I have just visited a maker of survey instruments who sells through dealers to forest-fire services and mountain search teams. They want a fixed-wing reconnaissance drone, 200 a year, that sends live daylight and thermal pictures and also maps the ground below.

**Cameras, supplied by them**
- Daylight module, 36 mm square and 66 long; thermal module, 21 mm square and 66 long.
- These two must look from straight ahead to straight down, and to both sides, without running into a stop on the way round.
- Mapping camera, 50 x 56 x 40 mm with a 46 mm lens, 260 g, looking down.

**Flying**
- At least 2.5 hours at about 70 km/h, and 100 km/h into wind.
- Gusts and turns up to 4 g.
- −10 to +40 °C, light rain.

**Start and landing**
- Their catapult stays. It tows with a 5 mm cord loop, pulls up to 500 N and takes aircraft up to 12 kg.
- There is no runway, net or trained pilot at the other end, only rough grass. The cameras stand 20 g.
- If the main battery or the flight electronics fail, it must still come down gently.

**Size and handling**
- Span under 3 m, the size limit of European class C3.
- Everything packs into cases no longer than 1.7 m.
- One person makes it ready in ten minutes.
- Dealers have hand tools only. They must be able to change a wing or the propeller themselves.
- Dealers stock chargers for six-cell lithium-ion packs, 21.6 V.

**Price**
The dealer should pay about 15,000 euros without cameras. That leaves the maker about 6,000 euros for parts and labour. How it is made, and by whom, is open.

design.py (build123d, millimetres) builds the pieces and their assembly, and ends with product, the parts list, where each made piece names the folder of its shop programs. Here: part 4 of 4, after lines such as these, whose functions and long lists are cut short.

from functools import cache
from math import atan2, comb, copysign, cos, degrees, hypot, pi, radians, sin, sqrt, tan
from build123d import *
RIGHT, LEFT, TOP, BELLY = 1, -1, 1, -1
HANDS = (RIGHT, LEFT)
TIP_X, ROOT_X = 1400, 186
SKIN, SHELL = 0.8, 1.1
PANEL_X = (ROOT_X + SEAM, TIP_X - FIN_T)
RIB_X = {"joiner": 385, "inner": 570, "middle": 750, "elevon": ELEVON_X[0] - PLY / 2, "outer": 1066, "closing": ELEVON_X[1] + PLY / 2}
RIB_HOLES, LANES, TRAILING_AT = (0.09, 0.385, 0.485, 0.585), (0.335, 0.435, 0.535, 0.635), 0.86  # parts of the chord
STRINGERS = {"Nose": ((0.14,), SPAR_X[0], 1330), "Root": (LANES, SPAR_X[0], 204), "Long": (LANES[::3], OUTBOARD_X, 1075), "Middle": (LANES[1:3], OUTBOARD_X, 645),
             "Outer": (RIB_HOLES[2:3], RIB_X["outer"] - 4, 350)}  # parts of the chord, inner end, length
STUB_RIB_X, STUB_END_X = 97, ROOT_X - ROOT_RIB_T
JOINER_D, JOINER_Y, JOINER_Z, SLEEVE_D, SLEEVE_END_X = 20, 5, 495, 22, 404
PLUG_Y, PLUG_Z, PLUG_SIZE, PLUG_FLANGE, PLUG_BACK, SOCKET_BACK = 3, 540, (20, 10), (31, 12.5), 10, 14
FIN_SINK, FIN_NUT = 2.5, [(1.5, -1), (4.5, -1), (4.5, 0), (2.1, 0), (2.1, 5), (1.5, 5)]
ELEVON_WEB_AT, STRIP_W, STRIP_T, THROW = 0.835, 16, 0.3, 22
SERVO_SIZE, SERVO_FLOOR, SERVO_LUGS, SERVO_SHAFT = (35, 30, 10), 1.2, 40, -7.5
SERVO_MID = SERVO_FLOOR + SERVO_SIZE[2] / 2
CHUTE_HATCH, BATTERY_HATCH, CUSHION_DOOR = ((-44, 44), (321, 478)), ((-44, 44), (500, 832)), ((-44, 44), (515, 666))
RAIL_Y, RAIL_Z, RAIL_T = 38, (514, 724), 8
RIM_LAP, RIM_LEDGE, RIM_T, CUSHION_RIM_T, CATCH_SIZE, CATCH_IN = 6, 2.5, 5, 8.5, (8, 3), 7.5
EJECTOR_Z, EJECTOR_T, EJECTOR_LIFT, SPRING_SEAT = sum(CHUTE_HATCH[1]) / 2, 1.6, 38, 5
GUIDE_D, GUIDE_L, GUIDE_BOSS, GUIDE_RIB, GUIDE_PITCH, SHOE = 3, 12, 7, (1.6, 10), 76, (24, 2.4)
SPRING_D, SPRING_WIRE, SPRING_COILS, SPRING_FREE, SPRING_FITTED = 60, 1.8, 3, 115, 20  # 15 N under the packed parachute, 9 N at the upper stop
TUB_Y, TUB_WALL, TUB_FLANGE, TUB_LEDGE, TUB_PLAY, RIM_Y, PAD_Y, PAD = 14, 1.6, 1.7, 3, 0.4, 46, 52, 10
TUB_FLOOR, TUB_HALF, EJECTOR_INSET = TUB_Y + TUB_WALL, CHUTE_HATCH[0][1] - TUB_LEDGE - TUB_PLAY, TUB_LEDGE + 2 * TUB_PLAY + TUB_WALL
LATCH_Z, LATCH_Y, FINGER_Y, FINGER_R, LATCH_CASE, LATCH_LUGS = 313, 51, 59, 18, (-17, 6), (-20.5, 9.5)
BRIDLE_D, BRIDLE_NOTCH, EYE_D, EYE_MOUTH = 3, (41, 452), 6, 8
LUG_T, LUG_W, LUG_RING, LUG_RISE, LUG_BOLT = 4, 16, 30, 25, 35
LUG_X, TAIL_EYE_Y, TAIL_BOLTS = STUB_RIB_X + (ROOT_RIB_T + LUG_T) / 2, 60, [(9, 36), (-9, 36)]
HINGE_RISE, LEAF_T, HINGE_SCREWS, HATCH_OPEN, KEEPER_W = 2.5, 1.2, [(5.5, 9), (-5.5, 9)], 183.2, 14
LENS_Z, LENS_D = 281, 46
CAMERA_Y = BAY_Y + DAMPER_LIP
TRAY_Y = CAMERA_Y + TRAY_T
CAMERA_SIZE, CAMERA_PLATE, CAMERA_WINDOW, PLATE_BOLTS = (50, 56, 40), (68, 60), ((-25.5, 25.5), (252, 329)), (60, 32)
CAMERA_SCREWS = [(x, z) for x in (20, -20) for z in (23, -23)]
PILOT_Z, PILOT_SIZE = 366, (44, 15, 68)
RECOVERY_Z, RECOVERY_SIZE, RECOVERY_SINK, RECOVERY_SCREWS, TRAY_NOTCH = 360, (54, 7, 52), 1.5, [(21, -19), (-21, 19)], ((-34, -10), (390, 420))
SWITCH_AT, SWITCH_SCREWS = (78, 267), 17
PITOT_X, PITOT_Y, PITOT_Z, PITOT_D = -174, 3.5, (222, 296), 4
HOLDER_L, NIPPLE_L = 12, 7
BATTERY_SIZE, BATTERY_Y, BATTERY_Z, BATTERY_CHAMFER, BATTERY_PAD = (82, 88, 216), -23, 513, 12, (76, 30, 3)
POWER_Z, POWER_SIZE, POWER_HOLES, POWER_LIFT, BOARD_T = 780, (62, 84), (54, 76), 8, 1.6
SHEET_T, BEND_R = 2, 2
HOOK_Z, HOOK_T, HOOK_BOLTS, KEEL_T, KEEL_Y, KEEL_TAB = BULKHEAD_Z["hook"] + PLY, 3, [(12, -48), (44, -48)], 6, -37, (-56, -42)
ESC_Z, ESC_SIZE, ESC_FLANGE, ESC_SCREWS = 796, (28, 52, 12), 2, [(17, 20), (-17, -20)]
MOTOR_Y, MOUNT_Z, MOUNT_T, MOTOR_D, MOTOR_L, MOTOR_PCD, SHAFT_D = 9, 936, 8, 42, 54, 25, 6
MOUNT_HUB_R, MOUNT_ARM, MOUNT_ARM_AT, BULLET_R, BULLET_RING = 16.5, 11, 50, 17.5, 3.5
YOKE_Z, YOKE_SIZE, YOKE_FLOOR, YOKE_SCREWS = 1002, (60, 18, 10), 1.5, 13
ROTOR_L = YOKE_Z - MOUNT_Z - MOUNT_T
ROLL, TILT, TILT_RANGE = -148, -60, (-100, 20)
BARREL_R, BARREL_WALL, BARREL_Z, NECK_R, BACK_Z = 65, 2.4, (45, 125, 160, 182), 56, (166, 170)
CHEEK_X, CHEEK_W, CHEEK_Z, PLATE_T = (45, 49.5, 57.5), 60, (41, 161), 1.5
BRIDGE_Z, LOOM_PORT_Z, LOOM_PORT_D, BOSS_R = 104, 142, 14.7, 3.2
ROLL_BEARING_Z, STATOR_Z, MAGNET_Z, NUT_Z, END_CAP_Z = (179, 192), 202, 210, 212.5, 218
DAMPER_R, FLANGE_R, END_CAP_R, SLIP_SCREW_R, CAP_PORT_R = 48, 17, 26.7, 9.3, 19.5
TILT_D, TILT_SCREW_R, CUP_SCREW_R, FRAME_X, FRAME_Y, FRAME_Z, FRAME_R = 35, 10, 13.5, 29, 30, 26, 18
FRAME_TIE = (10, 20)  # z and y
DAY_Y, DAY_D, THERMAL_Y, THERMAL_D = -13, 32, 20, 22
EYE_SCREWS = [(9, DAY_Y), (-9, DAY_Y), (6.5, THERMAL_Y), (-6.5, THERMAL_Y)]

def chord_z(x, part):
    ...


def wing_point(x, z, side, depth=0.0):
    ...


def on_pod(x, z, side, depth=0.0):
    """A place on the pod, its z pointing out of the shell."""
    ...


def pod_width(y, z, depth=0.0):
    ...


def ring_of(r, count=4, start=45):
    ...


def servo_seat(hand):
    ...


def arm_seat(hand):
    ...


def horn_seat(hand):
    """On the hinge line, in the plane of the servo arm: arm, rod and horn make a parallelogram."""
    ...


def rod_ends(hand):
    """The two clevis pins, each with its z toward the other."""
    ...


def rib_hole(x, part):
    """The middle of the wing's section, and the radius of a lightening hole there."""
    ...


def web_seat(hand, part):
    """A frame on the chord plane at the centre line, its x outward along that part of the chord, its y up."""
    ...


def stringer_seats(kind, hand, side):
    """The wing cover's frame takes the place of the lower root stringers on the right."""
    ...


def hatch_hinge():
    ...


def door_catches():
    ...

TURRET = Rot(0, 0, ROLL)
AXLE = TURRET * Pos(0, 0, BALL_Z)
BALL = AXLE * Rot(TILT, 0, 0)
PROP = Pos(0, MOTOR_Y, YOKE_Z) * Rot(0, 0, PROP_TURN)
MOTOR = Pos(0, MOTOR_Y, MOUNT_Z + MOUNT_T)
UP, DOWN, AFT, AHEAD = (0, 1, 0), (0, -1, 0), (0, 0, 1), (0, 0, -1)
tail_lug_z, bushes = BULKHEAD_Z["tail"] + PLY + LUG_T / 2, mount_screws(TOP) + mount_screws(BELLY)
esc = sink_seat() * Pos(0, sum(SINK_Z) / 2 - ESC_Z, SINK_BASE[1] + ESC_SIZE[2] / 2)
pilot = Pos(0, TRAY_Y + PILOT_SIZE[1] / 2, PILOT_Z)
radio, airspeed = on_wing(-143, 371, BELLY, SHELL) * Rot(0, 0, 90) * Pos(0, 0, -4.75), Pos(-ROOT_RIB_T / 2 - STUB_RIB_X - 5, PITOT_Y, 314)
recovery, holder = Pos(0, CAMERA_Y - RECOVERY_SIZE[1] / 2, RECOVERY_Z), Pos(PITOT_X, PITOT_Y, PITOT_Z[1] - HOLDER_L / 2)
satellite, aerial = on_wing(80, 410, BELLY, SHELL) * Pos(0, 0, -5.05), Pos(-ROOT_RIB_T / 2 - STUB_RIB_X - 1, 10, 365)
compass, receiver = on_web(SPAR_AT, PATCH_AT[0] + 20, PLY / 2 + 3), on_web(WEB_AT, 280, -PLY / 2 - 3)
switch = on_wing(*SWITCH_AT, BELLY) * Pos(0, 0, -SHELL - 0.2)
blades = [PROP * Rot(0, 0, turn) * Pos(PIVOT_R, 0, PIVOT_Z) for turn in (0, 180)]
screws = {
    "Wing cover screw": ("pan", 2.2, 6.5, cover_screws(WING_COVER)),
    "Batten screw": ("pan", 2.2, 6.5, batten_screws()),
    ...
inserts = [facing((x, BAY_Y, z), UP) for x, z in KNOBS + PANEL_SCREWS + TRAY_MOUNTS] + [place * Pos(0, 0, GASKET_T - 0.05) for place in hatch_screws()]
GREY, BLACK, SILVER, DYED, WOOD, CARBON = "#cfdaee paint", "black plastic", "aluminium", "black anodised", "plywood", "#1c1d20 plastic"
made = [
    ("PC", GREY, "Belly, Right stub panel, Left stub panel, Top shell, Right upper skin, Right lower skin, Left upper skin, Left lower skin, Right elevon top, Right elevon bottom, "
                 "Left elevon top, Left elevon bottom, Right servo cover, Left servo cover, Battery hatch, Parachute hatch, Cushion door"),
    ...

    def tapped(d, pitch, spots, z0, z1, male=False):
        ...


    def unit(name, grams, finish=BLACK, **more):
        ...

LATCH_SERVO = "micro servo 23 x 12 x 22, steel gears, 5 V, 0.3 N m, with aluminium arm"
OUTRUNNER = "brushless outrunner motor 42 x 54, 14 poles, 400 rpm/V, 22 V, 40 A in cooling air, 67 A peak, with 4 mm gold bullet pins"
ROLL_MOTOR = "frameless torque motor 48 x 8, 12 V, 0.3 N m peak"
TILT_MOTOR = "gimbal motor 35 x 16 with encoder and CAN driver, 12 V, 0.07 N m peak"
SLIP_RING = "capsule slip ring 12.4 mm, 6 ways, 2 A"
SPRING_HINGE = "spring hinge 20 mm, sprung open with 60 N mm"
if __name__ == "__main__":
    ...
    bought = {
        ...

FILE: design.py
        "Strap": unit("hook-and-loop strap 20 mm", 8, "black fabric", material="fabric"),
        "Hook nut": {"bought": "ISO10511 M4"}, "Hook washer": {"bought": "ISO7089 M4"}, "Pivot nut": {"bought": "ISO10511 M3"}, "Clevis nut": {"bought": "ISO4032 M2.5"},
        "Insert": {"bought": "INSERT M3x4"}, "Standoff": {"bought": "STANDOFF M2.5x8"}, "Ejector pin": {"bought": f"ISO2338 {GUIDE_D}x{GUIDE_L}"},
        "Latch insert": {"bought": "INSERT M2x4"}, "Cheek insert": {"bought": "INSERT M2x4"}, "Ball insert": {"bought": "INSERT M2x4"},
        "Tub insert": {"bought": "INSERT M2.5x4"}, "Trunnion insert": {"bought": "INSERT M2.5x4"},
        "Fin nut": unit("tee nut M3 x 5, flange 9", 0.8, "stainless steel", threads=tapped(3, 0.5, [(0, 0)], FIN_NUT[-1][1], FIN_NUT[0][1])),
        "Landing cushion": unit("landing airbag 500 x 240 x 180, packed, with 12 V inflator", 150, "#8a8f7a fabric", material="fabric"),
        "Parachute": unit("annular parachute 1.8 m, light cloth, packed in its bag, with pilot chute", 200, "#e0641c fabric", material="fabric"),
        "Hinge base": unit(SPRING_HINGE, 3, "stainless steel"), "Hinge leaf": unit(SPRING_HINGE, 3, "stainless steel"),
        "Latch servo": unit(LATCH_SERVO, 19, "#b02a25 paint"), "Latch finger": unit(LATCH_SERVO, 1.5),
        "Belly window": unit("coated glass window 40 x 2", 6, "#a3243c plastic", material="glass"),
        "Day window": unit("glass window 32 x 2", 4, "clear", material="glass"), "Thermal window": unit("germanium window 22 x 2", 4, "#3b3550 plastic", material="glass"),
        "Thumb screw": unit("thumb screw M3 x 8, head 15", 2, threads=tapped(3, 0.5, [(0, 0)], 0, -8, True)),
        "Damper": unit("silicone damper bush 10 x 4 with flanged steel sleeve, for M3", 0.5, "#3a76c4 rubber", material="silicone"),
        "Mapping camera": unit("mapping camera with fixed lens, 12 V 4 W", 260, threads=tapped(3, 0.5, CAMERA_SCREWS, 0, 6)),
        "Autopilot": unit("autopilot with two inertial units and barometer, 5 V 2.5 W, on a carrier board that hands each rail on to fused ports", 55, "#2b4fb0 plastic"),
        "Data radio": unit("telemetry and video radio, 12 V 5 W", 45, SILVER), "Aerial": unit("adhesive dipole aerial with U.FL lead", 3),
        "Satellite receiver": unit("satellite receiver with patch aerial, 5 V", 15), "Airspeed sensor": unit("differential pressure sensor, I2C, 5 V", 6),
        "Pitot tube": unit("pitot-static tube 4 mm with sleeve", 5, "#c8524c paint"), "Pitot cap": unit("pitot dust cap", 2, "black rubber", material="rubber"),
        "Safety switch": unit("safety push switch with lamp", 4, "white plastic", threads=tapped(2, 0.4, ring_of(SWITCH_SCREWS / 2, 2, 90), 0, -5)),
        "Board pillar": unit("hexagon pillar M3 x 8, tapped through", 1, "brass", threads=tapped(3, 0.5, [(0, 0)], 0, POWER_LIFT)),
        "Speed controller": unit("brushless speed controller 6S 80 A with brake and current limit, on a flanged heat spreader", 60),
        "Motor stator": unit(OUTRUNNER, 175, DYED, threads=tapped(3, 0.5, ring_of(MOTOR_PCD / 2), 0, 6)),
        "Motor rotor": unit(OUTRUNNER, 115, DYED, threads=tapped(3, 0.5, ring_of(YOKE_SCREWS / 2, 2, 0), ROTOR_L, ROTOR_L - 8)),
        "Propeller blade": unit("folding carbon propeller blade 17 x 13, root 8 x 3", 16, CARBON),
        "Roll bearing inner": {"bought": "BEARING 6804"}, "Roll bearing outer": {"bought": "BEARING 6804"},
        "Tilt bearing inner": {"bought": "BEARING 6801"}, "Tilt bearing outer": {"bought": "BEARING 6801"},
        "Roll stator": unit(ROLL_MOTOR, 52, "copper"), "Roll rotor": unit(ROLL_MOTOR, 24, "steel"),
        "Encoder ring": unit("magnetic encoder ring 30 x 20", 5), "Roll driver": unit("ring servo driver with encoder read head, CAN, 12 V, limited to 1.6 A", 9, "green plastic"),
        "Lock ring": unit("slotted lock ring M20 x 1", 3, SILVER, threads=tapped(20, 1, [(0, 0)], 0, 4)),
        "Slip ring stator": unit(SLIP_RING, 7), "Slip ring rotor": unit(SLIP_RING, 2), "Cable bush": unit("push-in grommet 11 x 9", 0.2, "black rubber", material="rubber"),
        "Tilt stator": unit(TILT_MOTOR, 30, DYED, threads=tapped(2.5, 0.45, ring_of(TILT_SCREW_R), CHEEK_X[0] - FRAME_X, CHEEK_X[0] - FRAME_X - 5)),
        "Tilt rotor": unit(TILT_MOTOR, 28, DYED, threads=tapped(2.5, 0.45, ring_of(TILT_SCREW_R), 0, 5)),
        "Day camera": unit("daylight zoom camera module, 12 V 3 W", 120, "grey paint", threads=tapped(2.5, 0.45, [(x, 0) for x, _ in EYE_SCREWS[:2]], 0, 5)),
        "Thermal camera": unit("uncooled thermal camera module, 12 V 1 W", 45, threads=tapped(2.5, 0.45, [(x, 0) for x, _ in EYE_SCREWS[2:]], 0, 5)),
    }
    for name, (head, d, length, _) in screws.items():
        bought[name] = {"bought": f"TAPPING {d}x{length}" if d == 2.2 else f"{dict(cap='ISO4762', button='ISO7380', pan='ISO7045')[head]} M{d}x{length}"}
    pieces = {name: {"folder": name.lower().replace(" ", "_"), "material": material, "finish": finish} for material, finish, names in made for name in names.split(", ")} | bought
    pieces["Hinge strip"]["flexible"] = pieces["Compass patch"]["flexible"] = True

    def copies(names, n=1):
        return [name if name[-1].isdigit() or name[0] == "@" else f"{name}-{1 if name.startswith('Left') else n}" for name in names.split(", ")]

    def numbered(name, first, last):
        return ", ".join(f"{name}-{k}" for k in range(first, last + 1))

    def join(one, others, n=1, how="glue"):
        return [[a, b, how] for a in copies(one, n) for b in copies(others, n)]

    def point(place, *xyz):
        return [round(v, 3) for v in (place * Pos(*xyz)).position]

    def heading(place, *xyz):
        return [round(v, 6) for v in (place * Pos(*xyz)).position - place.position]

    def put(names, way=None, travel=60, n=1):
        return {"put": copies(names, n)} | ({"from": list(way), "travel": travel} if way else {})

    def drive(name, first=1, last=None):
        """The steps that drive these screws, each along its own axis."""
        ways = {}
        for k, place in list(enumerate(screws[name][3], 1))[first - 1:last]:
            ways.setdefault(tuple(heading(place, 0, 0, 1)), []).append(f"{name}-{k}")
        return [put(", ".join(names), way, screws[name][2] + 2) for way, names in ways.items()]

    def group(name, *steps):
        return {"group": name, "steps": list(steps)}

    def hinge(name, on, moves, place, axis, span=None, **more):
        return {"name": name, "type": "hinge", "on": on, "moves": moves, "at": point(place, 0, 0, 0), "axis": heading(place, *axis), **({"range": span} if span else {}), **more}

    def with_screws(names, *kinds):
        return copies(", ".join([names, *(numbered(kind, 1, len(screws[kind][3])) for kind in kinds)]))

    bodies = {
        "airframe": [],
        "turret": with_screws("Turret housing, Idler housing, Back plate, Cheek plate-1, Cheek plate-2, Roll shaft, Roll bearing inner-1, Roll bearing inner-2, Bearing spacer, Roll rotor, Encoder ring, Lock ring, Slip ring rotor, "
                              f"Trunnion, Tilt stop pin, Tilt stator, Tilt bearing inner, {numbered('Cheek insert', 1, 8)}, {numbered('Trunnion insert', 1, 4)}",
                              "Housing screw", "Neck screw", "Cheek screw", "Tilt stator screw", "Trunnion screw"),
        "ball": with_screws("Camera frame, Ball front, Ball rear, Day window, Thermal window, Day camera, Thermal camera, Turret board, Tilt rotor, Bearing cup, Tilt bearing outer, Hub seal-1, Hub seal-2, "
                            f"{numbered('Standoff', 1, 4)}, {numbered('Ball insert', 1, 4)}", "Tilt rotor screw", "Cup screw", "Turret camera screw", "Turret board screw", "Ball mount screw", "Ball screw"),
        "propeller": with_screws("Motor rotor, Yoke, Spinner, Pivot nut-1, Pivot nut-2", "Yoke screw", "Pivot bolt"),
        "blade 1": ["Propeller blade-1"], "blade 2": ["Propeller blade-2"],
        "dust cap": ["Pitot cap-1"], "ejector": copies("Ejector plate, " + numbered("Ejector pin", 1, 4)), "parachute": ["Parachute-1"], "latch": ["Latch finger-1"], "hatch": copies("Parachute hatch, Keeper, Hinge leaf"),
    }
    joints = [
        hinge("roll", "airframe", "turret", Pos(0, 0, ROLL_BEARING_Z[1]), AFT),  # all round, on its slip ring
        hinge("tilt", "turret", "ball", AXLE, (1, 0, 0), [end - TILT for end in TILT_RANGE]),
        hinge("propeller", "airframe", "propeller", PROP, AHEAD),
        *[hinge(f"fold {n}", "propeller", f"blade {n}", place, DOWN, [0, 90], holds_by="load") for n, place in enumerate(blades, 1)],
        hinge("latch", "airframe", "latch", Pos(0, FINGER_Y, LATCH_Z), UP, [0, 90]),
        hinge("hatch", "airframe", "hatch", hatch_hinge(), (1, 0, 0), [0, HATCH_OPEN], after={"latch": 90}, holds_by=["Latch finger-1", "Keeper-1"]),
        {"name": "dust cap", "type": "slide", "on": "airframe", "moves": "dust cap", "at": [PITOT_X, PITOT_Y, PITOT_Z[0]], "axis": list(AHEAD), "range": [0, 60], "comes_out": True,
         "holds_by": ["Pitot cap-1", "Pitot tube-1"]},
        {"name": "ejector", "type": "slide", "on": "airframe", "moves": "ejector", "at": [0, TUB_Y, EJECTOR_Z], "axis": list(UP), "range": [0, EJECTOR_LIFT],
         "after": {"latch": 90, "hatch": HATCH_OPEN}, "holds_by": ["Parachute-1", "Parachute hatch-1"]},  # at the upper stop the spring still presses into both its seats
        {"name": "parachute", "type": "slide", "on": "ejector", "moves": "parachute", "at": [0, PAD_Y, EJECTOR_Z], "axis": list(UP), "range": [0, 90], "comes_out": True,
         "after": {"latch": 90, "hatch": HATCH_OPEN}, "holds_by": "load"},
    ]
    springs = [{"copy": "Ejector spring-1", "from": ["airframe", [0, TUB_FLOOR, EJECTOR_Z]], "to": ["ejector", [0, TUB_FLOOR + SPRING_FITTED, EJECTOR_Z]]}]
    stops = [{"joint": "hatch", "at": HATCH_OPEN, "between": ["Parachute hatch-1", "Hatch screw-1"]}, {"joint": "hatch", "at": 0, "between": ["Parachute hatch-1", "Hatch frame-1"]},
             {"joint": "ejector", "at": 0, "between": ["Ejector plate-1", "Parachute tub-1"]}, {"joint": "ejector", "at": EJECTOR_LIFT, "between": ["Ejector pin-1", "Parachute tub-1"]},
             *[{"joint": "tilt", "at": end - TILT, "between": ["Ball rear-1", "Tilt stop pin-1"]} for end in TILT_RANGE],
             *[{"joint": f"fold {n}", "at": 0, "between": [f"Propeller blade-{n}", "Yoke-1"]} for n in (1, 2)]]
    drives = [
        {"joint": "roll", "by": ["Roll stator-1", "Roll rotor-1"], "rated": 0.15, "peak": 0.3, "speed": 120},
        {"joint": "tilt", "by": ["Tilt stator-1", "Tilt rotor-1"], "rated": 0.04, "peak": 0.07, "speed": 120},
        {"joint": "propeller", "by": ["Motor stator-1", "Motor rotor-1"], "rated": 0.85, "peak": 1.55, "speed": 60000},  # 10000 rpm unloaded; 0.8 N m in the climb; 6000 rpm, 48 A from the pack and 38 N at launch
        {"joint": "latch", "by": ["Latch servo-1", "Latch finger-1"], "rated": 0.12, "peak": 0.3, "speed": 400},
    ]
    # Polycarbonate is bonded to wood, carbon and metal with elastic polyurethane glue, which also seals the slots and the stub panels' seams
    joins = [
        *join("Belly", "Top shell, Nose collar, Collar skid, Hook bulkhead, Joiner bulkhead, Bay frame, Stub cover frame"),
        *join("Belly", "Battery bulkhead, Tail bulkhead, Heat sink"), *join("Hook keel", "Belly, Hook bulkhead, Joiner bulkhead"),
        *join("Right stub panel", "Top shell, Stub rib-1, Stub end rib-1"), *join("Left stub panel", "Top shell, Stub rib-2, Stub end rib-2"),
        *join("Top shell", "Nose collar, Hook bulkhead, Joiner bulkhead, Battery bulkhead, Tail bulkhead, Hatch frame, Front sill, Rear sill, Hinge base"),
        *join("Belly, Top shell, Centre sleeve", "Stub rib-1, Stub rib-2, Stub end rib-1, Stub end rib-2"),
        *join("Battery tray", "Joiner bulkhead, Battery bulkhead"), *join("Power shelf", "Battery bulkhead, Tail bulkhead"),
        *join("Strap-1, Strap-2", "Battery, Battery tray", how="tie"), *join("Hatch frame", "Hook bulkhead"), *join("Front sill, Battery pad", "Joiner bulkhead"), *join("Rear sill", "Tail bulkhead"),
        *join("Parachute hatch", "Keeper, Hinge leaf"),
        *join("Landing cushion", "Battery tray, Cushion door"),  # by bonded patches; it is drawn packed, fills from z 305 to 805, and carries its door out as a scuff plate
        *join("Cushion frame", "Belly, Door magnet-3, Door magnet-4"), *join("Cushion door", "Door magnet-1, Door magnet-2"),
        *join("Door magnet-1", "Door magnet-3", how="magnet"), *join("Door magnet-2", "Door magnet-4", how="magnet"),
        *join("Belly, Top shell", "Right stub strip, Left stub strip, Right pod strip, Left pod strip"),
        *join("Pod rib-1, Pod rib-2", "Centre sleeve, Hook bulkhead, Joiner bulkhead"), *join("Centre sleeve", "Joiner bulkhead, Bridle lug-1, Bridle lug-2"),
        *join("Top shell", "Right rail, Left rail, Hatch gasket, Scoop frame, Mount bush-1, Mount bush-2"), *join("Belly", "Mount bush-3, Mount bush-4"),
        *join("Bay frame", numbered("Insert", 1, 8), how="press"), *join("Front sill", "Insert-9", how="press"), *join("Rear sill", "Insert-10", how="press"),
        *join("Right rail", "Insert-11", how="press"), *join("Left rail", "Insert-12", how="press"),  # all inserts are knurled and melted in
        *join("Hatch frame", numbered("Latch insert", 1, 4), how="press"), *join("Hatch frame", numbered("Tub insert", 1, 4), how="press"), *join("Ball front", numbered("Ball insert", 1, 4), how="press"),
        *join("Turret housing", numbered("Cheek insert", 1, 4), how="press"), *join("Idler housing", numbered("Cheek insert", 5, 8), how="press"), *join("Idler housing", numbered("Trunnion insert", 1, 4), how="press"),
        *join("Turret housing", "Idler housing"), *join("Ejector plate", numbered("Ejector pin", 1, 4)),  # with toughened epoxy
        *join("Lens ring", "Recess panel, Belly window"), *join("Pitot holder", "Stub end rib-2, Pitot tube"), *join("Ball front", "Day window, Thermal window"),
        *join("Right lower skin", "Wing cover frame, Compass patch"),
        # These units sit on adhesive foam pads, the radio on heat-conducting tape, and peel off to be changed
        *join("Belly", "Satellite receiver"), *join("Stub cover", "Data radio"), *join("Avionics tray", "Autopilot"), *join("Stub rib-2", "Aerial, Airspeed sensor"),
        *join("Spar", "Compass"), *join("Rear web", "Control receiver"), *join("End cap", "Roll driver"),
        # Turret
        *join("Roll housing", "Rear ring, Roll stator"), *join("End cap", numbered("Cable bush", 1, 3), how="press"),
        *join("Roll shaft", "Roll rotor, Slip ring rotor"), *join("Roll rotor", "Encoder ring"),
        *join("Roll housing", "Roll bearing outer-1, Roll bearing outer-2, Cap pin-1, Cap pin-2", how="press"),  # light fits; the shaft slides through the inner rings, and the lock ring clamps them
        *join("Bearing cup", "Tilt bearing outer", how="press"),  # a light fit with retaining compound
        *join("Turret housing", "Tilt stop pin"),  # with epoxy
        *join("Camera frame", numbered("Standoff", 1, 4), how="press"),  # self-clinching
    ]
    loops, wings = [], []
    RIBS = "Joiner rib, Inner rib, Middle rib, Elevon rib, Outer rib, Closing rib"

    def stringers_of(hand, side):
        """The copies on one skin."""
        skins = {kind: [(h, s) for h in HANDS for s in (BELLY, TOP) for _ in stringer_seats(kind, h, s)] for kind in STRINGERS}
        return ", ".join(f"{kind} stringer-{k}" for kind in STRINGERS for k, skin in enumerate(skins[kind], 1) if skin == (hand, side))

    for n, hand, Side in ((1, RIGHT, "Right"), (2, LEFT, "Left")):
        side, out, inboard, across = Side.lower(), (hand, 0, 0), (-hand, 0, 0), (1, 0, 0)
        clevises, pins, nuts, cheeks = (numbered(name, 2 * n - 1, 2 * n) for name in ("Clevis", "Clevis pin", "Clevis nut", "Horn cheek"))
        (at_arm, at_horn), fin_nuts = rod_ends(hand), numbered("Fin nut", 3 * n - 2, 3 * n)
        bodies |= {f"{side} elevon": copies(f"{Side} elevon top, {Side} elevon bottom, Elevon web, Elevon inner end, Elevon outer end, Horn, {cheeks}", n),
                   f"{side} arm": copies("Servo arm", n), f"{side} rod": copies(f"Pushrod, {clevises}, {pins}, {nuts}", n)}
        joints += [hinge(f"{side} servo", "airframe", f"{side} arm", arm_seat(hand), across, [-THROW, THROW]),
                   hinge(f"{side} rod", f"{side} arm", f"{side} rod", at_arm, across),
                   hinge(f"{side} elevon", "airframe", f"{side} elevon", horn_seat(hand), across, [-THROW, THROW], flexes=f"Hinge strip-{n}")]
        loops += [{"between": [f"{side} rod", f"{side} elevon"], "at": point(at_horn, 0, 0, 0), "axis": heading(at_horn, *across)}]
        drives += [{"joint": f"{side} servo", "by": copies("Wing servo, Servo arm", n), "rated": 0.3, "peak": 0.65, "speed": 400}]  # full throw at 110 km/h asks 0.2
        joins += [*join(f"{Side} lower skin, {Side} upper skin", f"Root rib, {RIBS}, Tip rib, Rear web, Trailing web, {Side} nose strip", n), *join(f"{Side} lower skin", f"{Side} upper skin, Lower spar cap, Hinge strip", n),
                  *join("Spar", "Upper spar cap, Lower spar cap", n), *join("Spar, Rear web", f"Root rib, {RIBS}", n), *join(f"{Side} upper skin", f"Upper spar cap, {stringers_of(hand, TOP)}", n),
                  *join(f"{Side} lower skin", stringers_of(hand, BELLY)), *join("Servo frame", numbered("Long stringer", 4 * n - 3, 4 * n - 2), n),
                  *join("Butt strap", f"Belly-1, {Side} stub panel", n), *join("Bridle lug", "Stub rib", n),
                  *join("Root rib", "Wing sleeve, Lock pin, Locating pin, Root plug", n), *join("Joiner rib", "Wing sleeve", n), *join("Tip rib", f"Fin pin, {fin_nuts}", n),
                  *join("Stub end rib", "Lock block, Socket plate", n), *join("Socket plate", "Root socket", n),  # a master jig places sleeves, pins, block and plugs for bonding, and clocks the lock pin
                  *join(f"{Side} elevon bottom", f"{Side} elevon top, Hinge strip, Horn", n), *join(cheeks, f"Horn, {Side} elevon bottom, {Side} elevon top", n),
                  *join(f"{Side} elevon bottom, {Side} elevon top", "Elevon web, Elevon inner end, Elevon outer end", n),
                  *[[a, b, "press"] for a, b in zip(copies(clevises), copies(pins))]]  # a spring clip keeps each pin
        right_only = hand == RIGHT
        wings += [group(
            f"{side} wing", put(f"{Side} lower skin"), *[put("Wing cover frame", UP)] * right_only, group(f"{side} tip", put("Tip rib", n=n), put(fin_nuts, inboard, 8)),
            *[put(names, UP, n=n) for names in (f"Lower spar cap, {Side} nose strip, {stringers_of(hand, BELLY)}", "Spar, Rear web, Trailing web, Hinge strip", RIBS, f"@{side} tip", "Servo frame")],
            group(f"{side} root", put("Root rib", n=n), put("Lock pin", out, 30, n)),
            put(f"@{side} root", inboard, 20), put("Wing sleeve", inboard, 230, n), put("Locating pin, Root plug", inboard, 20, n),
            *drive("Servo frame screw", 4 * n - 3, 4 * n), put("Wing servo, Servo arm", heading(servo_seat(hand), 0, 0, 1), 30, n), *drive("Servo screw", 2 * n - 1, 2 * n),
            *[put("Compass, Control receiver", UP)] * right_only, put("Upper spar cap", UP, n=n), put(stringers_of(hand, TOP), UP), put(f"{Side} upper skin", UP),
            put(f"{Side} servo cover", UP), *drive("Servo cover screw", 2 * n - 1, 2 * n),
            put(f"{Side} elevon bottom", DOWN), put("Elevon web", UP, n=n), put(f"Elevon inner end, Elevon outer end, {cheeks}", UP, n=n), put(f"{Side} elevon top", UP), put("Horn", UP, n=n),
            group(f"{side} linkage", put("Pushrod", n=n), *[put(name, heading(end, *AHEAD), 10) for name, end in zip(copies(f"{nuts}, {clevises}"), (at_arm, at_horn) * 2)]),
            put(f"@{side} linkage", heading(arm_seat(hand), 0, 0, 1), 20), put(pins, heading(at_arm, *across), 8),
            put("Fin pin", out, 15, n), put(f"{Side} fin", out, 20), *drive("Fin screw", 3 * n - 2, 3 * n),
            *[group("wing cover", put("Wing cover"), put("Cover batten", UP), *drive("Batten screw")), put("@wing cover", DOWN), put("Compass patch", DOWN), *drive("Wing cover screw")] * right_only)]

    motor_side, idler_side, face_side, back_side = (heading(BALL, *way) for way in ((1, 0, 0), (-1, 0, 0), AHEAD, AFT))
    unlatched = {"aside": {"Latch finger-1": [0, 0, -14]}}  # the servo turns the finger out of the way
    bushed = [put(f"Mount bush-{n}", heading(place, *AFT), 5) for n, place in enumerate(bushes, 1)]
    order = [
        put("Belly"), put("Nose collar", AHEAD),
        group("bay frame", put("Bay frame"), put(numbered("Insert", 1, 8), UP, 8)), put("@bay frame", UP, 100),
        group("cushion frame", put("Cushion frame"), *[put(f"Door magnet-{n}", heading(place, *AHEAD), 10) for n, place in enumerate(door_catches(), 3)]), put("@cushion frame", UP, 100),
        put("Stub cover frame, Satellite receiver, Right stub strip, Left stub strip, Right pod strip, Left pod strip, Butt strap-1, Butt strap-2", UP),
        put("Safety switch", heading(switch, *AHEAD), 20), *drive("Switch screw"),
        put("Heat sink", UP), put("Speed controller", UP), *drive("Controller screw"),
        group("hook", put("Hook keel"), put("Launch hook", (1, 0, 0)), *drive("Hook bolt"), *[put(numbered(name, 1, 2), (-1, 0, 0), 12) for name in ("Hook washer", "Hook nut")]),
        group("keel", put("Battery bulkhead"), put("Battery tray", AHEAD), put("Power shelf", AFT), put("Joiner bulkhead", AHEAD), put("Battery pad", AFT, 20), put("Tail bulkhead", AFT), put("@hook", AHEAD),
              put("Pod rib-1, Pod rib-2", AHEAD), put("Hook bulkhead", AHEAD),
              put("Tail lug", AFT), *drive("Lug bolt", 3, 4), *[put(numbered(name, 3, 4), AHEAD, 12) for name in ("Lug washer", "Lug nut")],
              put(numbered("Board pillar", 1, 4), UP), *drive("Shelf screw"), put("Power board", UP, 80), *drive("Power board screw")), put("@keel", UP, 150),
        *[step for n, hand in enumerate(HANDS, 1) for step in (
            group(f"stub rib {n}", put("Stub rib", n=n), put("Bridle lug", (hand, 0, 0), n=n), *drive("Lug bolt", n, n), *[put(name, (-hand, 0, 0), 12, n) for name in ("Lug washer", "Lug nut")]),
            put(f"@stub rib {n}", UP))],
        put("Stub end rib-1, Stub end rib-2", UP), put("Centre sleeve", (1, 0, 0), 380), put("Socket plate-1, Socket plate-2", UP),
        put("Root socket-1", (-1, 0, 0), 15), put("Root socket-2", (1, 0, 0), 15), put("Lock block-1, Lock block-2, Aerial, Airspeed sensor, Pitot holder", UP),
        group("avionics", put("Avionics tray"), put(numbered("Damper", 1, 4), DOWN, 10), put(numbered("Damper", 9, 12), UP, 10), put("Autopilot", UP)),
        put("@avionics", UP, 100), *drive("Tray screw"),
        group("mapper", put("Camera plate"), put("Mapping camera", UP), *drive("Camera screw")), put("@mapper", DOWN, 100), *drive("Plate screw"),
        put("Recovery unit", DOWN), *drive("Recovery unit screw"),
        group("motor", put("Motor mount"), put("Motor stator, Motor rotor", AFT), *drive("Motor screw")), put("@motor", AFT, 80), *bushed[2:], *drive("Mount screw", 3, 4),

        group("roll joint", put("Roll housing"), put("Cap pin-1, Cap pin-2", AFT, 8), put("Rear ring", AHEAD), put(numbered("Damper", 5, 8), AFT, 10), put(numbered("Damper", 13, 16), AHEAD, 25),
              put("Roll bearing inner-1, Roll bearing outer-1", AHEAD), put("Bearing spacer", AFT), put("Roll bearing inner-2, Roll bearing outer-2", AFT),
              put("Roll shaft", AHEAD), put("Roll stator, Roll rotor", AFT), put("Encoder ring", AFT), put("Lock ring", AFT),
              group("end cap", put("End cap"), put("Roll driver", AHEAD), put(numbered("Cable bush", 1, 3), AFT, 5)), put("@end cap", AFT), *drive("End cap screw"),
              put("Slip ring stator, Slip ring rotor", AFT), *drive("Slip ring screw")), put("@roll joint", AHEAD), *drive("Turret screw"),
        group("latch", put("Hatch frame"), put(numbered("Latch insert", 1, 2), DOWN, 8), put(numbered("Latch insert", 3, 4), UP, 8), put(numbered("Tub insert", 1, 4), UP, 8),
              put("Latch servo, Latch finger", AHEAD, 30), *drive("Latch screw")), put("@latch", UP, 80),
        group("front sill", put("Front sill"), put("Insert-9", heading(inserts[8], 0, 0, 1), 8)), put("@front sill", UP),
        group("rear sill", put("Rear sill"), put("Insert-10", heading(inserts[9], 0, 0, 1), 8)), put("@rear sill", UP),
        group("top", put("Top shell"), put("Scoop frame", DOWN),
              *[step for n, Side in ((11, "Right"), (12, "Left")) for step in (put(f"{Side} rail", heading(inserts[n - 1], *AHEAD), 20), put(f"Insert-{n}", heading(inserts[n - 1], *AFT), 8))]),
        put("@top", UP, 100), put("Scoop, Hatch gasket", UP), *drive("Scoop screw"),
        *bushed[:2], *drive("Mount screw", 1, 2), put("Right stub panel, Left stub panel", DOWN), put("Tail ring", AFT), *drive("Tail ring screw"), put("Pitot tube", AHEAD), put("Pitot cap", AHEAD, 20),
        put("Back plate", AHEAD), *drive("Housing screw"),
        group("barrel", put("Turret housing"), put(numbered("Cheek insert", 1, 4), motor_side, 8), put("Idler housing", idler_side),
              put(numbered("Cheek insert", 5, 8), idler_side, 8), put(numbered("Trunnion insert", 1, 4), idler_side, 8)), put("@barrel", AHEAD), *drive("Neck screw"),
        group("ball", put("Camera frame"), put(numbered("Standoff", 1, 4), face_side, 12), put("Tilt stator, Tilt rotor", motor_side), *drive("Tilt rotor screw"),
              put("Bearing cup", idler_side), *drive("Cup screw"), put("Tilt bearing inner, Tilt bearing outer", idler_side), put("Hub seal-1", motor_side), put("Hub seal-2", idler_side),
              put("Day camera, Thermal camera", face_side), *drive("Turret camera screw"), put("Turret board", back_side), *drive("Turret board screw"),
              put("Ball rear", back_side), *drive("Ball mount screw"),
              group("ball front", put("Ball front"), put(numbered("Ball insert", 1, 4), back_side, 8)), put("@ball front", face_side), *drive("Ball screw"), put("Day window, Thermal window", face_side, 10)),
        put("@ball", AHEAD, 130), put("Trunnion", idler_side, 25), *drive("Trunnion screw"), *drive("Tilt stator screw"), put("Tilt stop pin", motor_side, 20),
        put("Cheek plate-1", motor_side), put("Cheek plate-2", idler_side), *drive("Cheek screw"),
        group("panel", put("Recess panel"), put("Lens ring", DOWN), put("Belly window", UP)), put("@panel", DOWN), *drive("Panel screw"), put("Thumb screw-1, Thumb screw-2", DOWN, 10),
        group("radio", put("Stub cover"), put("Data radio", UP)), put("@radio", DOWN), *drive("Stub cover screw"), put("Collar skid, Landing cushion", DOWN),
        group("door", put("Cushion door"), put("Door magnet-1, Door magnet-2", UP)), put("@door", DOWN),
        group("ejector", put("Parachute tub"), put("Ejector spring", UP, 80), put("Ejector plate", UP, 80), put(numbered("Ejector pin", 1, 2), (1, 0, 0), 15), put(numbered("Ejector pin", 3, 4), (-1, 0, 0), 15)),
        put("@ejector", UP, 80) | unlatched, *drive("Tub screw"), put("Parachute", UP) | unlatched,
        group("hatch", put("Parachute hatch"), put("Keeper", DOWN), put("Hinge leaf, Hinge base", UP)), put("@hatch", UP) | unlatched, *drive("Hinge screw"),
        put("Battery", UP, 120), put("Strap-1, Strap-2") | {"in_place": "tied"}, put("Battery hatch", UP), *drive("Hatch screw"),
        put("Joiner", (1, 0, 0), 600), wings[0], put("@right wing", (1, 0, 0), 240), wings[1], put("@left wing", (-1, 0, 0), 240), *drive("Lock screw"),
        put("Yoke", AFT), put("Spinner", AFT), *drive("Yoke screw"), put("Propeller blade-1, Propeller blade-2", AFT), *drive("Pivot bolt"),
        *[put(f"Pivot nut-{n}", heading(place, *DOWN), 10) for n, place in enumerate(blades, 1)],
    ]


    # Supply
    #   21.6 V: battery with its 50 A slow fuse > XT90 > power board > speed controller > motor, all on 6 mm2. Pulling the battery's plug isolates everything but the recovery unit.
    #     Cruise takes 11 A, the climb 22 A (34 A in the motor), 100 km/h up to 32 A, the launch 48 A for five seconds (64 A in the motor); the controller's limit keeps to these.
    #   5 V, 2 A, on its own fuse: power board > autopilot > satellite and control receivers, compass, airspeed sensor, safety switch.
    #   5 V, 5 A, on its own fuse: power board > autopilot > root plugs > wing servos, 0.9 A each at their rated torque and 2 A stalled.
    #   12 V, 2 A: power board > autopilot > radio, mapping camera, the recovery unit's charger, and through a 1 A fuse and the slip ring the tilt motor, turret board and cameras; 1.5 A in all.
    #   12 V, 2 A: power board > autopilot > roll driver and its motor, 1.6 A at the peak.
    #   Back-up cells in the recovery unit > latch servo and airbag. Once armed, it opens the latch on the autopilot's command, or when that falls silent in flight.
    # The autopilot's carrier board hands each rail on to its ports. It keeps motor and servos off until the safety switch is pressed, and brakes the motor before it calls for the parachute.
    def socket(copy, by, place, xyz, out, row=None, **more):
        return {"on": copies(copy)[0], "by": by, "at": point(place, *xyz), "out": heading(place, *out), **({"row": heading(place, *row)} if row else {}), **more}

    def port(by, hand, z):
        """A labelled socket in a side of the autopilot."""
        return socket("Autopilot", by, pilot, (hand * PILOT_SIZE[0] / 2, 2, z), (hand, 0, 0), AFT, keyed="label")

    def rear_port(by, x):
        return socket("Autopilot", by, pilot, (x, 2, PILOT_SIZE[2] / 2), AFT, (1, 0, 0))

    def recovery_port(by, x, end):
        return socket("Recovery unit", by, recovery, (x, 0.5, end * RECOVERY_SIZE[2] / 2), (0, 0, end), (1, 0, 0))

    def taped(copy, xyz, along, place=Location()):
        return {"by": "tape", "on": copies(copy)[0], "at": point(place, *xyz), "along": heading(place, *along)}

    def tied(copy, xyz, along, place):
        return {"tie": copies(copy)[0], "at": point(place, *xyz), "along": heading(place, *along)}

    def cores(a, b, size, nets, first=(1, 1)):
        """Wires between two ends, pin after pin; each net with its colour and amps."""
        return [[net, f"{a}.{first[0] + k}", f"{b}.{first[1] + k}", f"{size} {colour}", float(amps)] for k, (net, colour, amps) in enumerate(n.split() for n in nets.split(", "))]

    def cable(kind, a, b, nets, first):
        """The same for the cores of a twisted or screened cable."""
        return {"kind": kind[0], "d": kind[1], "from": a, "to": b,
                "cores": [[net, str(first[0] + k), str(first[1] + k), colour, float(amps)] for k, (net, colour, amps) in enumerate(n.split() for n in nets.split(", "))]}

    def can(a, b):
        return cable(PAIR, a, b, "CANH white 0.05, CANL blue 0.05", (3, 3))

    def video(a, b):
        return cable(COAX, a, b, "VIDEO yellow 0.02, GND grey 0.02", (5, 5))

    def feed(a, b, size, amps, rail="+12V"):
        return cores(a, b, size, f"{rail} red {amps}, GND black {amps}")

    def harness(name, after, ends, runs, wires=(), holds=None, cover=None, **more):
        """Each stretch of a run takes the next of the harness's cut lengths."""
        lengths = iter(CUT_LENGTHS[name.removeprefix("Right ").removeprefix("Left ")])
        runs = [[item for k, stop in enumerate(run, 1) for item in ([stop, next(lengths)] if isinstance(stop, str) and k < len(run) else [stop])] for run in runs]
        return {"name": name, "after": copies(after)[0], "ends": ends, "holds": holds or {}, "runs": [{"via": run, "cover": cover} if cover else run for run in runs], "wires": list(wires), **more}

    CUT_LENGTHS = {
        "Battery lead": [48], "Controller supply": [50], "Motor leads": [120], "Avionics supply": [130, 80, 75, 125, 45, 130], "Airbag lead": [105, 58], "Satellite lead": [45, 25],
        "Switch lead": [85, 39], "Mapping camera lead": [55], "Radio lead": [150, 90], "Aerial lead": [105], "Airspeed lead": [125, 40], "Pitot hose": [80], "Static hose": [56], "Recovery link": [35],
        "Latch lead": [80], "Turret feed": [105, 70], "Roll feed": [70, 70], "Roll motor leads": [60], "Turret loom": [31, 75, 100, 50], "Ball loom": [22, 95, 60], "Day camera lead": [40],
        "Thermal camera lead": [40], "wing": [80, 105, 145, 145, 125, 145, 145, 50, 85, 50], "stub": [40, 70, 115, 45],
    }
    FINE, THIN, SERVO_WIRE, RAIL_WIRE, HEAVY = "AWG30 PTFE", "AWG26 PTFE", "AWG22 PTFE", "AWG20 PTFE", "6 mm2 silicone"
    PAIR, COAX, SCREENED = ("2x0.05 twisted pair, flex", 1.2), ("coax 0.05 mm2", 0.81), ("4x0.14 screened cable", 2.6)
    SERVO_NETS, I2C_NETS = "PWM orange 0.01, VSERVO red 0.9, GND brown 0.9", "+5V red 0.1, GND black 0.1, SDA blue 0.01, SCL yellow 0.01"
    VIDEO_NETS = "+12V red 0.25, GND black 0.25, {} yellow 0.02, TX green 0.01"
    SIDEWAYS, coupling = (1, 0, 0), (-CHEEK_X[1] - 3, 0, BRIDGE_Z + 23)
    harnesses = [
        harness("Battery lead", "Battery", {"pack": socket("Battery", "lead", Pos(0, BATTERY_Y, BATTERY_Z), (-9.5, 79, BATTERY_SIZE[2]), AFT, SIDEWAYS, pitch=11), "board": {"board": "Power board-1", "ref": "J1"}},
                [["pack", "board"]], cores("pack", "board", HEAVY, "GND black 32, VBAT red 32")),
        harness("Controller supply", "@keel", {"esc": socket("Speed controller", "lead", esc, (-6, ESC_SIZE[1] / 2, 0), UP, SIDEWAYS, pitch=10), "board": {"board": "Power board-1", "ref": "J2", "out": DOWN}},
                [["esc", "board"]], cores("esc", "board", HEAVY, "GND black 31, VMOTOR red 31")),
        harness("Motor leads", "@motor", {"esc": socket("Speed controller", "lead", esc, (0, -ESC_SIZE[1] / 2, 2), DOWN, SIDEWAYS, pitch=6),
                                          "motor": socket("Motor stator", "bullet", MOTOR, (0, -BULLET_R, 0), AHEAD, mm2=6, amps=60, pins={str(k): point(MOTOR, x, y - BULLET_R, 0) for k, (x, y) in enumerate(ring_of(BULLET_RING, 3, 90), 1)})},
                [["esc", [0, -19, 843], "motor"]], cores("esc", "motor", HEAVY, "U red 34, V yellow 34, W black 34")),
        harness("Avionics supply", "@avionics", {"board": {"board": "Power board-1", "ref": "J3"}, "pilot": rear_port("Nano-Fit 2x6", 0),
                                                 "esc": socket("Speed controller", "JST GH 2", esc, (ESC_SIZE[0] / 2, 10, 2), SIDEWAYS, UP, after="Speed controller-1")},
                [["board", [30, 27, 775], [45, 10, 731], "rear", "side", "front", [43, -21, 508], [25, -12, 480], "window", "pilot"], ["esc", [41, -14, 770], [45, 8, 731], "rear"]],
                cores("board", "pilot", RAIL_WIRE, "VSERVO orange 1.8, GND brown 1.8")
                + cores("board", "pilot", SERVO_WIRE, "+5V red 1, GND black 1, +12V yellow 0.8, VROLL green 0.4, VTURRET violet 0.7, GND grey 1.9, ISENSE white 0.01, VSENSE blue 0.01", (3, 3))
                + cores("esc", "pilot", THIN, "THROTTLE white 0.01, GND black 0.01", (1, 11)),
                {"rear": taped("Right pod strip", (50.3, -4, 690), AHEAD), "side": taped("Belly", (53.5, -17, 615), AHEAD), "front": taped("Belly", (55, -19, 545), AHEAD), "window": taped("Hook bulkhead", (0, -13.5, HOOK_Z - 1.5), AHEAD)}),
        harness("Airbag lead", "Recovery unit", {"bag": socket("Landing cushion", "JST PH 2", Pos(-22, -42, CUSHION_DOOR[1][0] + RIM_LEDGE + 0.2), (0, 0, 0), AHEAD, SIDEWAYS), "unit": recovery_port("JST PH 2", -24, 1)},
                [["bag", [-22, -42, 505], [-29, -30, 476], "window", [-30, -8, 420], [-26, -9, 402], "unit"]], feed("bag", "unit", THIN, 1, "INFLATE"), {"window": taped("Hook bulkhead", (-34, -14.8, HOOK_Z - 1.5), AHEAD)}),
        harness("Recovery link", "Recovery unit", {"unit": recovery_port("JST GH 5", -3, -1), "pilot": socket("Autopilot", "JST GH 5", pilot, (-3, 2, -PILOT_SIZE[2] / 2), AHEAD, SIDEWAYS)},
                [["unit", "pilot"]], cores("unit", "pilot", THIN, "+12V red 0.05, GND black 0.05, ARM white 0.01, ALIVE green 0.01, RELEASE orange 0.01")),
        harness("Satellite lead", "@avionics", {"unit": socket("Satellite receiver", "JST GH 4", satellite, (0, -14, 0), DOWN, SIDEWAYS), "pilot": port("JST GH 4", RIGHT, 14)},
                [["unit", "tray", "pilot"]], cores("unit", "pilot", THIN, "+5V red 0.1, GND black 0.1, TX>RX green 0.01, RX>TX white 0.01"),
                {"tray": taped("Avionics tray", (47, TRAY_Y + 1.2, 380), SIDEWAYS)}),
        harness("Switch lead", "@avionics", {"unit": socket("Safety switch", "lead", switch, (0, 0, -8), AHEAD, UP, pitch=1.5), "pilot": port("JST GH 3", RIGHT, -8)},
                [["unit", [68, 6, 290], "tray", "pilot"]], cores("unit", "pilot", THIN, "SAFE white 0.01, LAMP red 0.02, GND black 0.02"), {"tray": taped("Avionics tray", (48, TRAY_Y + 1, 335), AFT)}),
        harness("Mapping camera lead", "@mapper", {"unit": socket("Mapping camera", "JST GH 3", Pos(0, CAMERA_Y, LENS_Z), (14, 13, CAMERA_SIZE[1] / 2), AFT, SIDEWAYS), "pilot": port("JST GH 3", RIGHT, -26)},
                [["unit", [36, 3, 324], "pilot"]], cores("unit", "pilot", THIN, "+12V red 0.35, GND black 0.35, SHUTTER white 0.01")),
        harness("Radio lead", "@avionics", {"unit": socket("Data radio", "JST GH 6", radio, (-18, 0, -4.5), AHEAD, UP), "pilot": port("JST GH 6", LEFT, 27)},
                [["unit", [-150, 17, 375], [-150, 12, 420], [-120, 8, 438], "rib", [-60, 8, 408], "pilot"]], cores("unit", "pilot", THIN, "+12V red 0.4, GND black 0.4, TX>RX green 0.01, RX>TX white 0.01"),
                {"rib": taped("Stub rib-2", rib_hole(STUB_RIB_X, 0.48)[0] + Vector(-2 * STUB_RIB_X, 1.5 - rib_hole(STUB_RIB_X, 0.48)[1]), SIDEWAYS)}, cables=[video("unit", "pilot")]),
        harness("Aerial lead", "@avionics", {"radio": socket("Data radio", "U.FL", radio, (8, -8, -4.5), AHEAD, exit=AFT), "aerial": socket("Aerial", "lead", aerial, (-0.2, 0, 30), AFT)},
                [["radio", [-137, 6, 412], [-120, 16, 425], "aerial"]], cables=[{"kind": "coax", "d": 1.13, "from": "radio", "to": "aerial"}]),
        harness("Airspeed lead", "@avionics", {"unit": socket("Airspeed sensor", "JST GH 4", airspeed, (0, 0, -11), AHEAD, UP), "pilot": port("JST GH 4", LEFT, 0)},
                [["unit", [-108, 5, 284], [-97, 6, 276], [-70, 2, 295], "tray", "pilot"]], cores("unit", "pilot", THIN, I2C_NETS), {"tray": taped("Avionics tray", (-50, TRAY_Y + 1.2, 343), AFT)}),
        harness("Pitot hose", "Pitot tube", {"tube": socket("Pitot tube", "fitting", Pos(PITOT_X, PITOT_Y, PITOT_Z[1]), (0, 0, 0), AFT), "sensor": socket("Airspeed sensor", "fitting", airspeed, (-5, 0, 5), (-1, 0, 0))},
                [["tube", "sensor"]], cables=[{"kind": "PU hose 4x2.5", "d": 4, "from": "tube", "to": "sensor"}]),
        harness("Static hose", "Pitot holder", {"tube": socket("Pitot holder", "fitting", holder, (STUB_END_X + PITOT_X + NIPPLE_L, 0, 0), SIDEWAYS),
                                                "sensor": socket("Airspeed sensor", "fitting", airspeed, (-5, 0, -6), (-1, 0, 0))},
                [["tube", "sensor"]], cables=[{"kind": "PU hose 4x2.5", "d": 4, "from": "tube", "to": "sensor"}]),
        harness("Latch lead", "@latch", {"servo": socket("Latch servo", "lead", Pos(0, LATCH_Y, LATCH_Z), (LATCH_LUGS[0] + 3, -12, 0), (-1, 0, 0), AFT, pitch=1.2),
                                         "unit": recovery_port("JST PH 3", -18, -1)},
                [["servo", [-32, 24, 315], [-20, -4, 319], "unit"]], cores("servo", "unit", THIN, "PWM orange 0.01, VLATCH red 0.5, GND brown 0.5")),
        harness("Turret feed", "@roll joint", {"ring": socket("Slip ring stator", "lead", Pos(0, 0, END_CAP_Z), (0, 0, SHEET_T + 2), AFT, UP, pitch=1), "pilot": port("JST GH 6", LEFT, -13)},
                [["ring", [-15, 6, 240], [-40, 8, 250], "tray", "pilot"]], feed("ring", "pilot", THIN, 0.7),
                {"tray": taped("Avionics tray", (-44, TRAY_Y + 1.5, 295), AFT)}, cables=[can("ring", "pilot"), video("ring", "pilot")]),
        harness("Roll feed", "@roll joint", {"driver": socket("Roll driver", "lead", Pos(0, 0, END_CAP_Z), (-CAP_PORT_R, 0, 0), AFT, UP, pitch=1.2), "pilot": port("JST PH 4", LEFT, -27)},
                [["driver", [-34, 2, 246], "tray", "pilot"]], feed("driver", "pilot", THIN, 0.4, "VROLL"),
                {"tray": taped("Avionics tray", (-37, TRAY_Y + 1.5, 280), AFT)}, cables=[can("driver", "pilot")]),
        harness("Roll motor leads", "Slip ring stator", {"motor": socket("Roll stator", "lead", Pos(0, 0, MAGNET_Z), (0, CAP_PORT_R + 1, 0), AFT, SIDEWAYS, pitch=1),
                                                         "driver": socket("Roll driver", "JST PH 3", Pos(0, 0, END_CAP_Z), (CAP_PORT_R, 0, 0), AFT, UP)},
                [["motor", [1, 20, 224], [11, 11, 235], "driver"]], cores("motor", "driver", THIN, "U red 0.8, V yellow 0.8, W black 0.8")),
        harness("Turret loom", "Trunnion", {"ring": socket("Slip ring rotor", "lead", TURRET, (0, 0, END_CAP_Z + SHEET_T - 28), AHEAD, UP, pitch=0.8),
                                            "tilt": socket("Tilt stator", "JST SH 4", AXLE, (CHEEK_X[0], 0, 0), SIDEWAYS, UP),
                                            "ball": socket("Idler housing", "JST SH 6", TURRET, coupling, AFT, UP, mates="Ball loom.turret")},
                [["ring", "fork", point(AXLE, -25, 0, 85), point(AXLE, -47, 0, 83), "ball"], ["fork", point(AXLE, 25, 0, 83), point(AXLE, 48, 0, 82), "bridge", point(AXLE, 54, 0, 8), "tilt"]],
                feed("ring", "ball", FINE, 0.4) + feed("ring", "tilt", FINE, 0.3),
                {"fork": {"at": [0, 0, BACK_Z[0] - 4], "along": AHEAD}, "bridge": tied("Turret housing", (CHEEK_X[1] + 1.2, 0, BRIDGE_Z), AHEAD, TURRET)},
                cables=[can("ring", "ball"), video("ring", "ball"), can("ring", "tilt")]),
        harness("Ball loom", "Trunnion", {"turret": socket("Idler housing", "JST SH 6", TURRET, coupling, AHEAD, UP, mates="Turret loom.ball"),
                                          "board": {"board": "Turret board-1", "ref": "J1", "after": "Turret board-1"}},
                [["turret", "bridge", point(AXLE, -55, 0, 10), point(AXLE, -48, 0, 0), point(AXLE, -30, 0, 0), "frame", point(BALL, -20, 36, 18), point(BALL, -9, 36, 34), "board"]], feed("turret", "board", FINE, 0.4),
                {"bridge": tied("Idler housing", (-CHEEK_X[1] - 1.5, 0, BRIDGE_Z), AHEAD, TURRET),
                 "frame": tied("Camera frame", (SHEET_T + 1.3 - FRAME_X, *FRAME_TIE[::-1]), UP, BALL) | {"after": "Turret board-1"}}, cover="braid", cables=[can("turret", "board"), video("turret", "board")]),
        harness("Day camera lead", "Turret board", {"camera": socket("Day camera", "JST GH 4", BALL, (2, DAY_Y - 18, 15), DOWN, SIDEWAYS), "board": {"board": "Turret board-1", "ref": "J3", "keyed": "label"}},
                [["camera", point(BALL, 2, -41, 28), "board"]], cores("camera", "board", FINE, VIDEO_NETS.format("DAY"))),
        harness("Thermal camera lead", "Turret board", {"camera": socket("Thermal camera", "JST GH 4", BALL, (6, THERMAL_Y + 10.5, 15), UP, SIDEWAYS), "board": {"board": "Turret board-1", "ref": "J2", "keyed": "label"}},
                [["camera", point(BALL, 7, 41, 28), "board"]], cores("camera", "board", FINE, VIDEO_NETS.format("THERMAL"))),
    ]
    for n, hand, Side in ((1, RIGHT, "Right"), (2, LEFT, "Left")):
        def through(x, part=RIB_HOLES[2]):
            middle = rib_hole(x, part)[0]
            return [hand * x, middle.Y, middle.Z]

        def on_skin(x, part):
            return taped(f"{Side} lower skin", wing_point(hand * x, chord_z(x, part), BELLY, SKIN + 2.8), web_seat(hand, part).x_axis.direction)

        ends = {"root": socket(f"Root plug-{n}", "solder", Pos(0, PLUG_Y, PLUG_Z), (hand * (PANEL_X[0] + PLUG_BACK), 0, 0), (hand, 0, 0), AFT, pitch=2),
                "servo": socket(f"Wing servo-{n}", "JST XH 3", servo_seat(hand), (-hand * SERVO_SIZE[0] / 2, 0, SERVO_MID), (-hand, 0, 0), UP)}
        tapes = {"inner": on_skin(258, 0.68), "sleeve": on_skin(352, RIB_HOLES[3])} | {name: on_skin(x, RIB_HOLES[2]) for name, x in (("bay", 482), ("middle", 605), ("span", 715), ("outer", 838), ("last", 962))}
        runs = [["root", [hand * 230, PLUG_Y, 562], "inner", "sleeve", through(RIB_X["joiner"], RIB_HOLES[3]), "bay", through(RIB_X["inner"]), "middle", "span", through(RIB_X["middle"]), "outer", through(RIB_X["elevon"]), "last", "servo"]]
        wires = cores("root", "servo", SERVO_WIRE, SERVO_NETS)
        if hand == RIGHT:
            ends |= {"compass": socket("Compass", "JST GH 4", compass, (0, 0, 3), AFT, SIDEWAYS), "receiver": socket("Control receiver", "JST GH 3", receiver, (8, 0, -3), AHEAD, SIDEWAYS)}
            runs += [["middle", "compass"], ["inner", "receiver"]]
            wires += cores("root", "receiver", THIN, "+5V red 0.1, GND black 0.1", (4, 1)) + cores("root", "receiver", THIN, "RC green 0.01", (8, 3))
        harnesses += [
            harness(f"{Side} wing", f"Upper spar cap-{n}", ends, runs, wires, tapes, cover="braid", cables=[cable(SCREENED, "root", "compass", I2C_NETS, (4, 1))] * (hand == RIGHT)),
            harness(f"{Side} stub", "@avionics", {"root": socket(f"Root socket-{n}", "solder", Pos(0, PLUG_Y, PLUG_Z), (hand * (ROOT_X - SOCKET_BACK), 0, 0), (-hand, 0, 0), AFT, pitch=2),
                                                  "pilot": rear_port("Nano-Fit 2x4" if hand == RIGHT else "Nano-Fit 2x2", hand * 15)},
                    [["root", "stub", [hand * STUB_RIB_X, 3, 539], "pod", [hand * 56, -12, 524], [hand * 45, -14, 508], [hand * 32, -11, 480], "window", "pilot"]],
                    cores("root", "pilot", SERVO_WIRE, SERVO_NETS) + cores("root", "pilot", THIN, "RC green 0.01", (8, 8)) * (hand == RIGHT),
                    {"stub": taped("Belly", wing_point(hand * 135, PLUG_Z, BELLY, SHELL + 2.2), (-hand, 0, 0)), "pod": taped("Belly", wing_point(hand * 74, PLUG_Z - 5, BELLY, SHELL + 2.2), (-hand, 0, -0.4)),
                     "window": taped("Hook bulkhead", (hand * 17, -13.8, HOOK_Z - 1.5), AHEAD)}, cables=[cable(SCREENED, "root", "pilot", I2C_NETS, (4, 4))] * (hand == RIGHT))]


    # The bridle's three legs meet 900 above the balance point at z 555, so that the aircraft comes down level, at 5.3 m/s
    def front_leg(hand):
        eye_y, (x, z) = JOINER_Y + LUG_RISE, BRIDLE_NOTCH
        spots = [point(on_pod(*at, TOP), 0, 0, lift) for at, lift in (((x + 2.5, z), -4), ((x + 0.5, z), 0), ((x + 3, z + 2), 2.2), ((55, 464), 1.8), ((66, 476), 2.2))]
        spots += [(LUG_X - 14, eye_y - 3, JOINER_Z - 5), *[(LUG_X + dx, eye_y, JOINER_Z + dz) for dx, dz in ((-4, -1), (4, -1), (5, -9), (-2, -12))], (LUG_X - 14, eye_y - 2, JOINER_Z - 8)]
        return [(hand * x, y, z) for x, y, z in spots]

    rear_leg = [point(on_pod(x, z, TOP), 0, 0, lift) for x, z, lift in ((39, BRIDLE_NOTCH[1], -5), (36.5, BRIDLE_NOTCH[1], 0), (39, 457, 2.2), (48, 474, 1.8))]
    rear_leg += [(pod_width(RAIL_Y - 1, z) + 1.9, RAIL_Y - 0.5, z) for z in (496, 540, 600, 670, 735, 790, 835)]
    rear_leg += [(22, 49, tail_lug_z + 6), *[(x, TAIL_EYE_Y + dy, tail_lug_z + dz) for x, dy, dz in ((1, 0, 5), (1, 0, -4), (10, 1, -4), (12, -2, 3))], (20, 53, tail_lug_z + 6)]
    product = {
        "name": "Flying-wing camera drone",
        "yearly": 200,
        "pieces": pieces, "bodies": bodies, "joins": joins, "joints": joints, "stops": stops, "loops": loops, "springs": springs, "drives": drives, "order": order, "harnesses": harnesses,
        "cables": [{"d": BRIDLE_D, "finish": "#d8c46a fabric", "through": [["airframe", list(spot)] for spot in leg]} for leg in (*map(front_leg, HANDS), rear_leg)],  # aramid, with spliced and sleeved eyes; tear-off tape holds the legs down
        "carries": [{"on": ["Launch hook-1"], "newtons": 500, "way": list(AHEAD)},  # the catapult, at 5 g
                    {"on": ["Bridle lug-1", "Bridle lug-2"], "newtons": 1600, "way": [0, 0.5, 0.87]},  # the canopy opening at 110 km/h
                    {"on": ["Tail lug-1"], "newtons": 300, "way": list(UP)}],
        "balances": True, "stands": False,
        "spec": {"grams": 10000, "size": [2 * TIP_X, None, None], "volts": 21.6},
        "show": [
            {"move": {"dust cap": 60}, "seconds": 0.5},
            {"move": {"propeller": 720, "roll": -ROLL, "tilt": -TILT, "right servo": 20, "left servo": 20}, "seconds": 1.5},
            {"move": {"propeller": 1440, "roll": 60 - ROLL, "tilt": -95 - TILT, "right servo": -20, "left servo": 20}, "seconds": 1.2},
            {"move": {"propeller": 2160, "roll": 300 - ROLL, "tilt": -20 - TILT, "right servo": 20, "left servo": -20}, "seconds": 2},
            {"move": {"propeller": 2520, "roll": 180 - ROLL, "tilt": -90 - TILT, "right servo": 0, "left servo": 0}, "seconds": 1},
            {"move": {"fold 1": 85, "fold 2": 85, "latch": 90}, "seconds": 0.6},
            {"move": {"hatch": 170}, "seconds": 0.5},
            {"move": {"ejector": EJECTOR_LIFT}, "seconds": 0.3},
            {"move": {"parachute": 90}, "seconds": 0.4},
        ],
    }
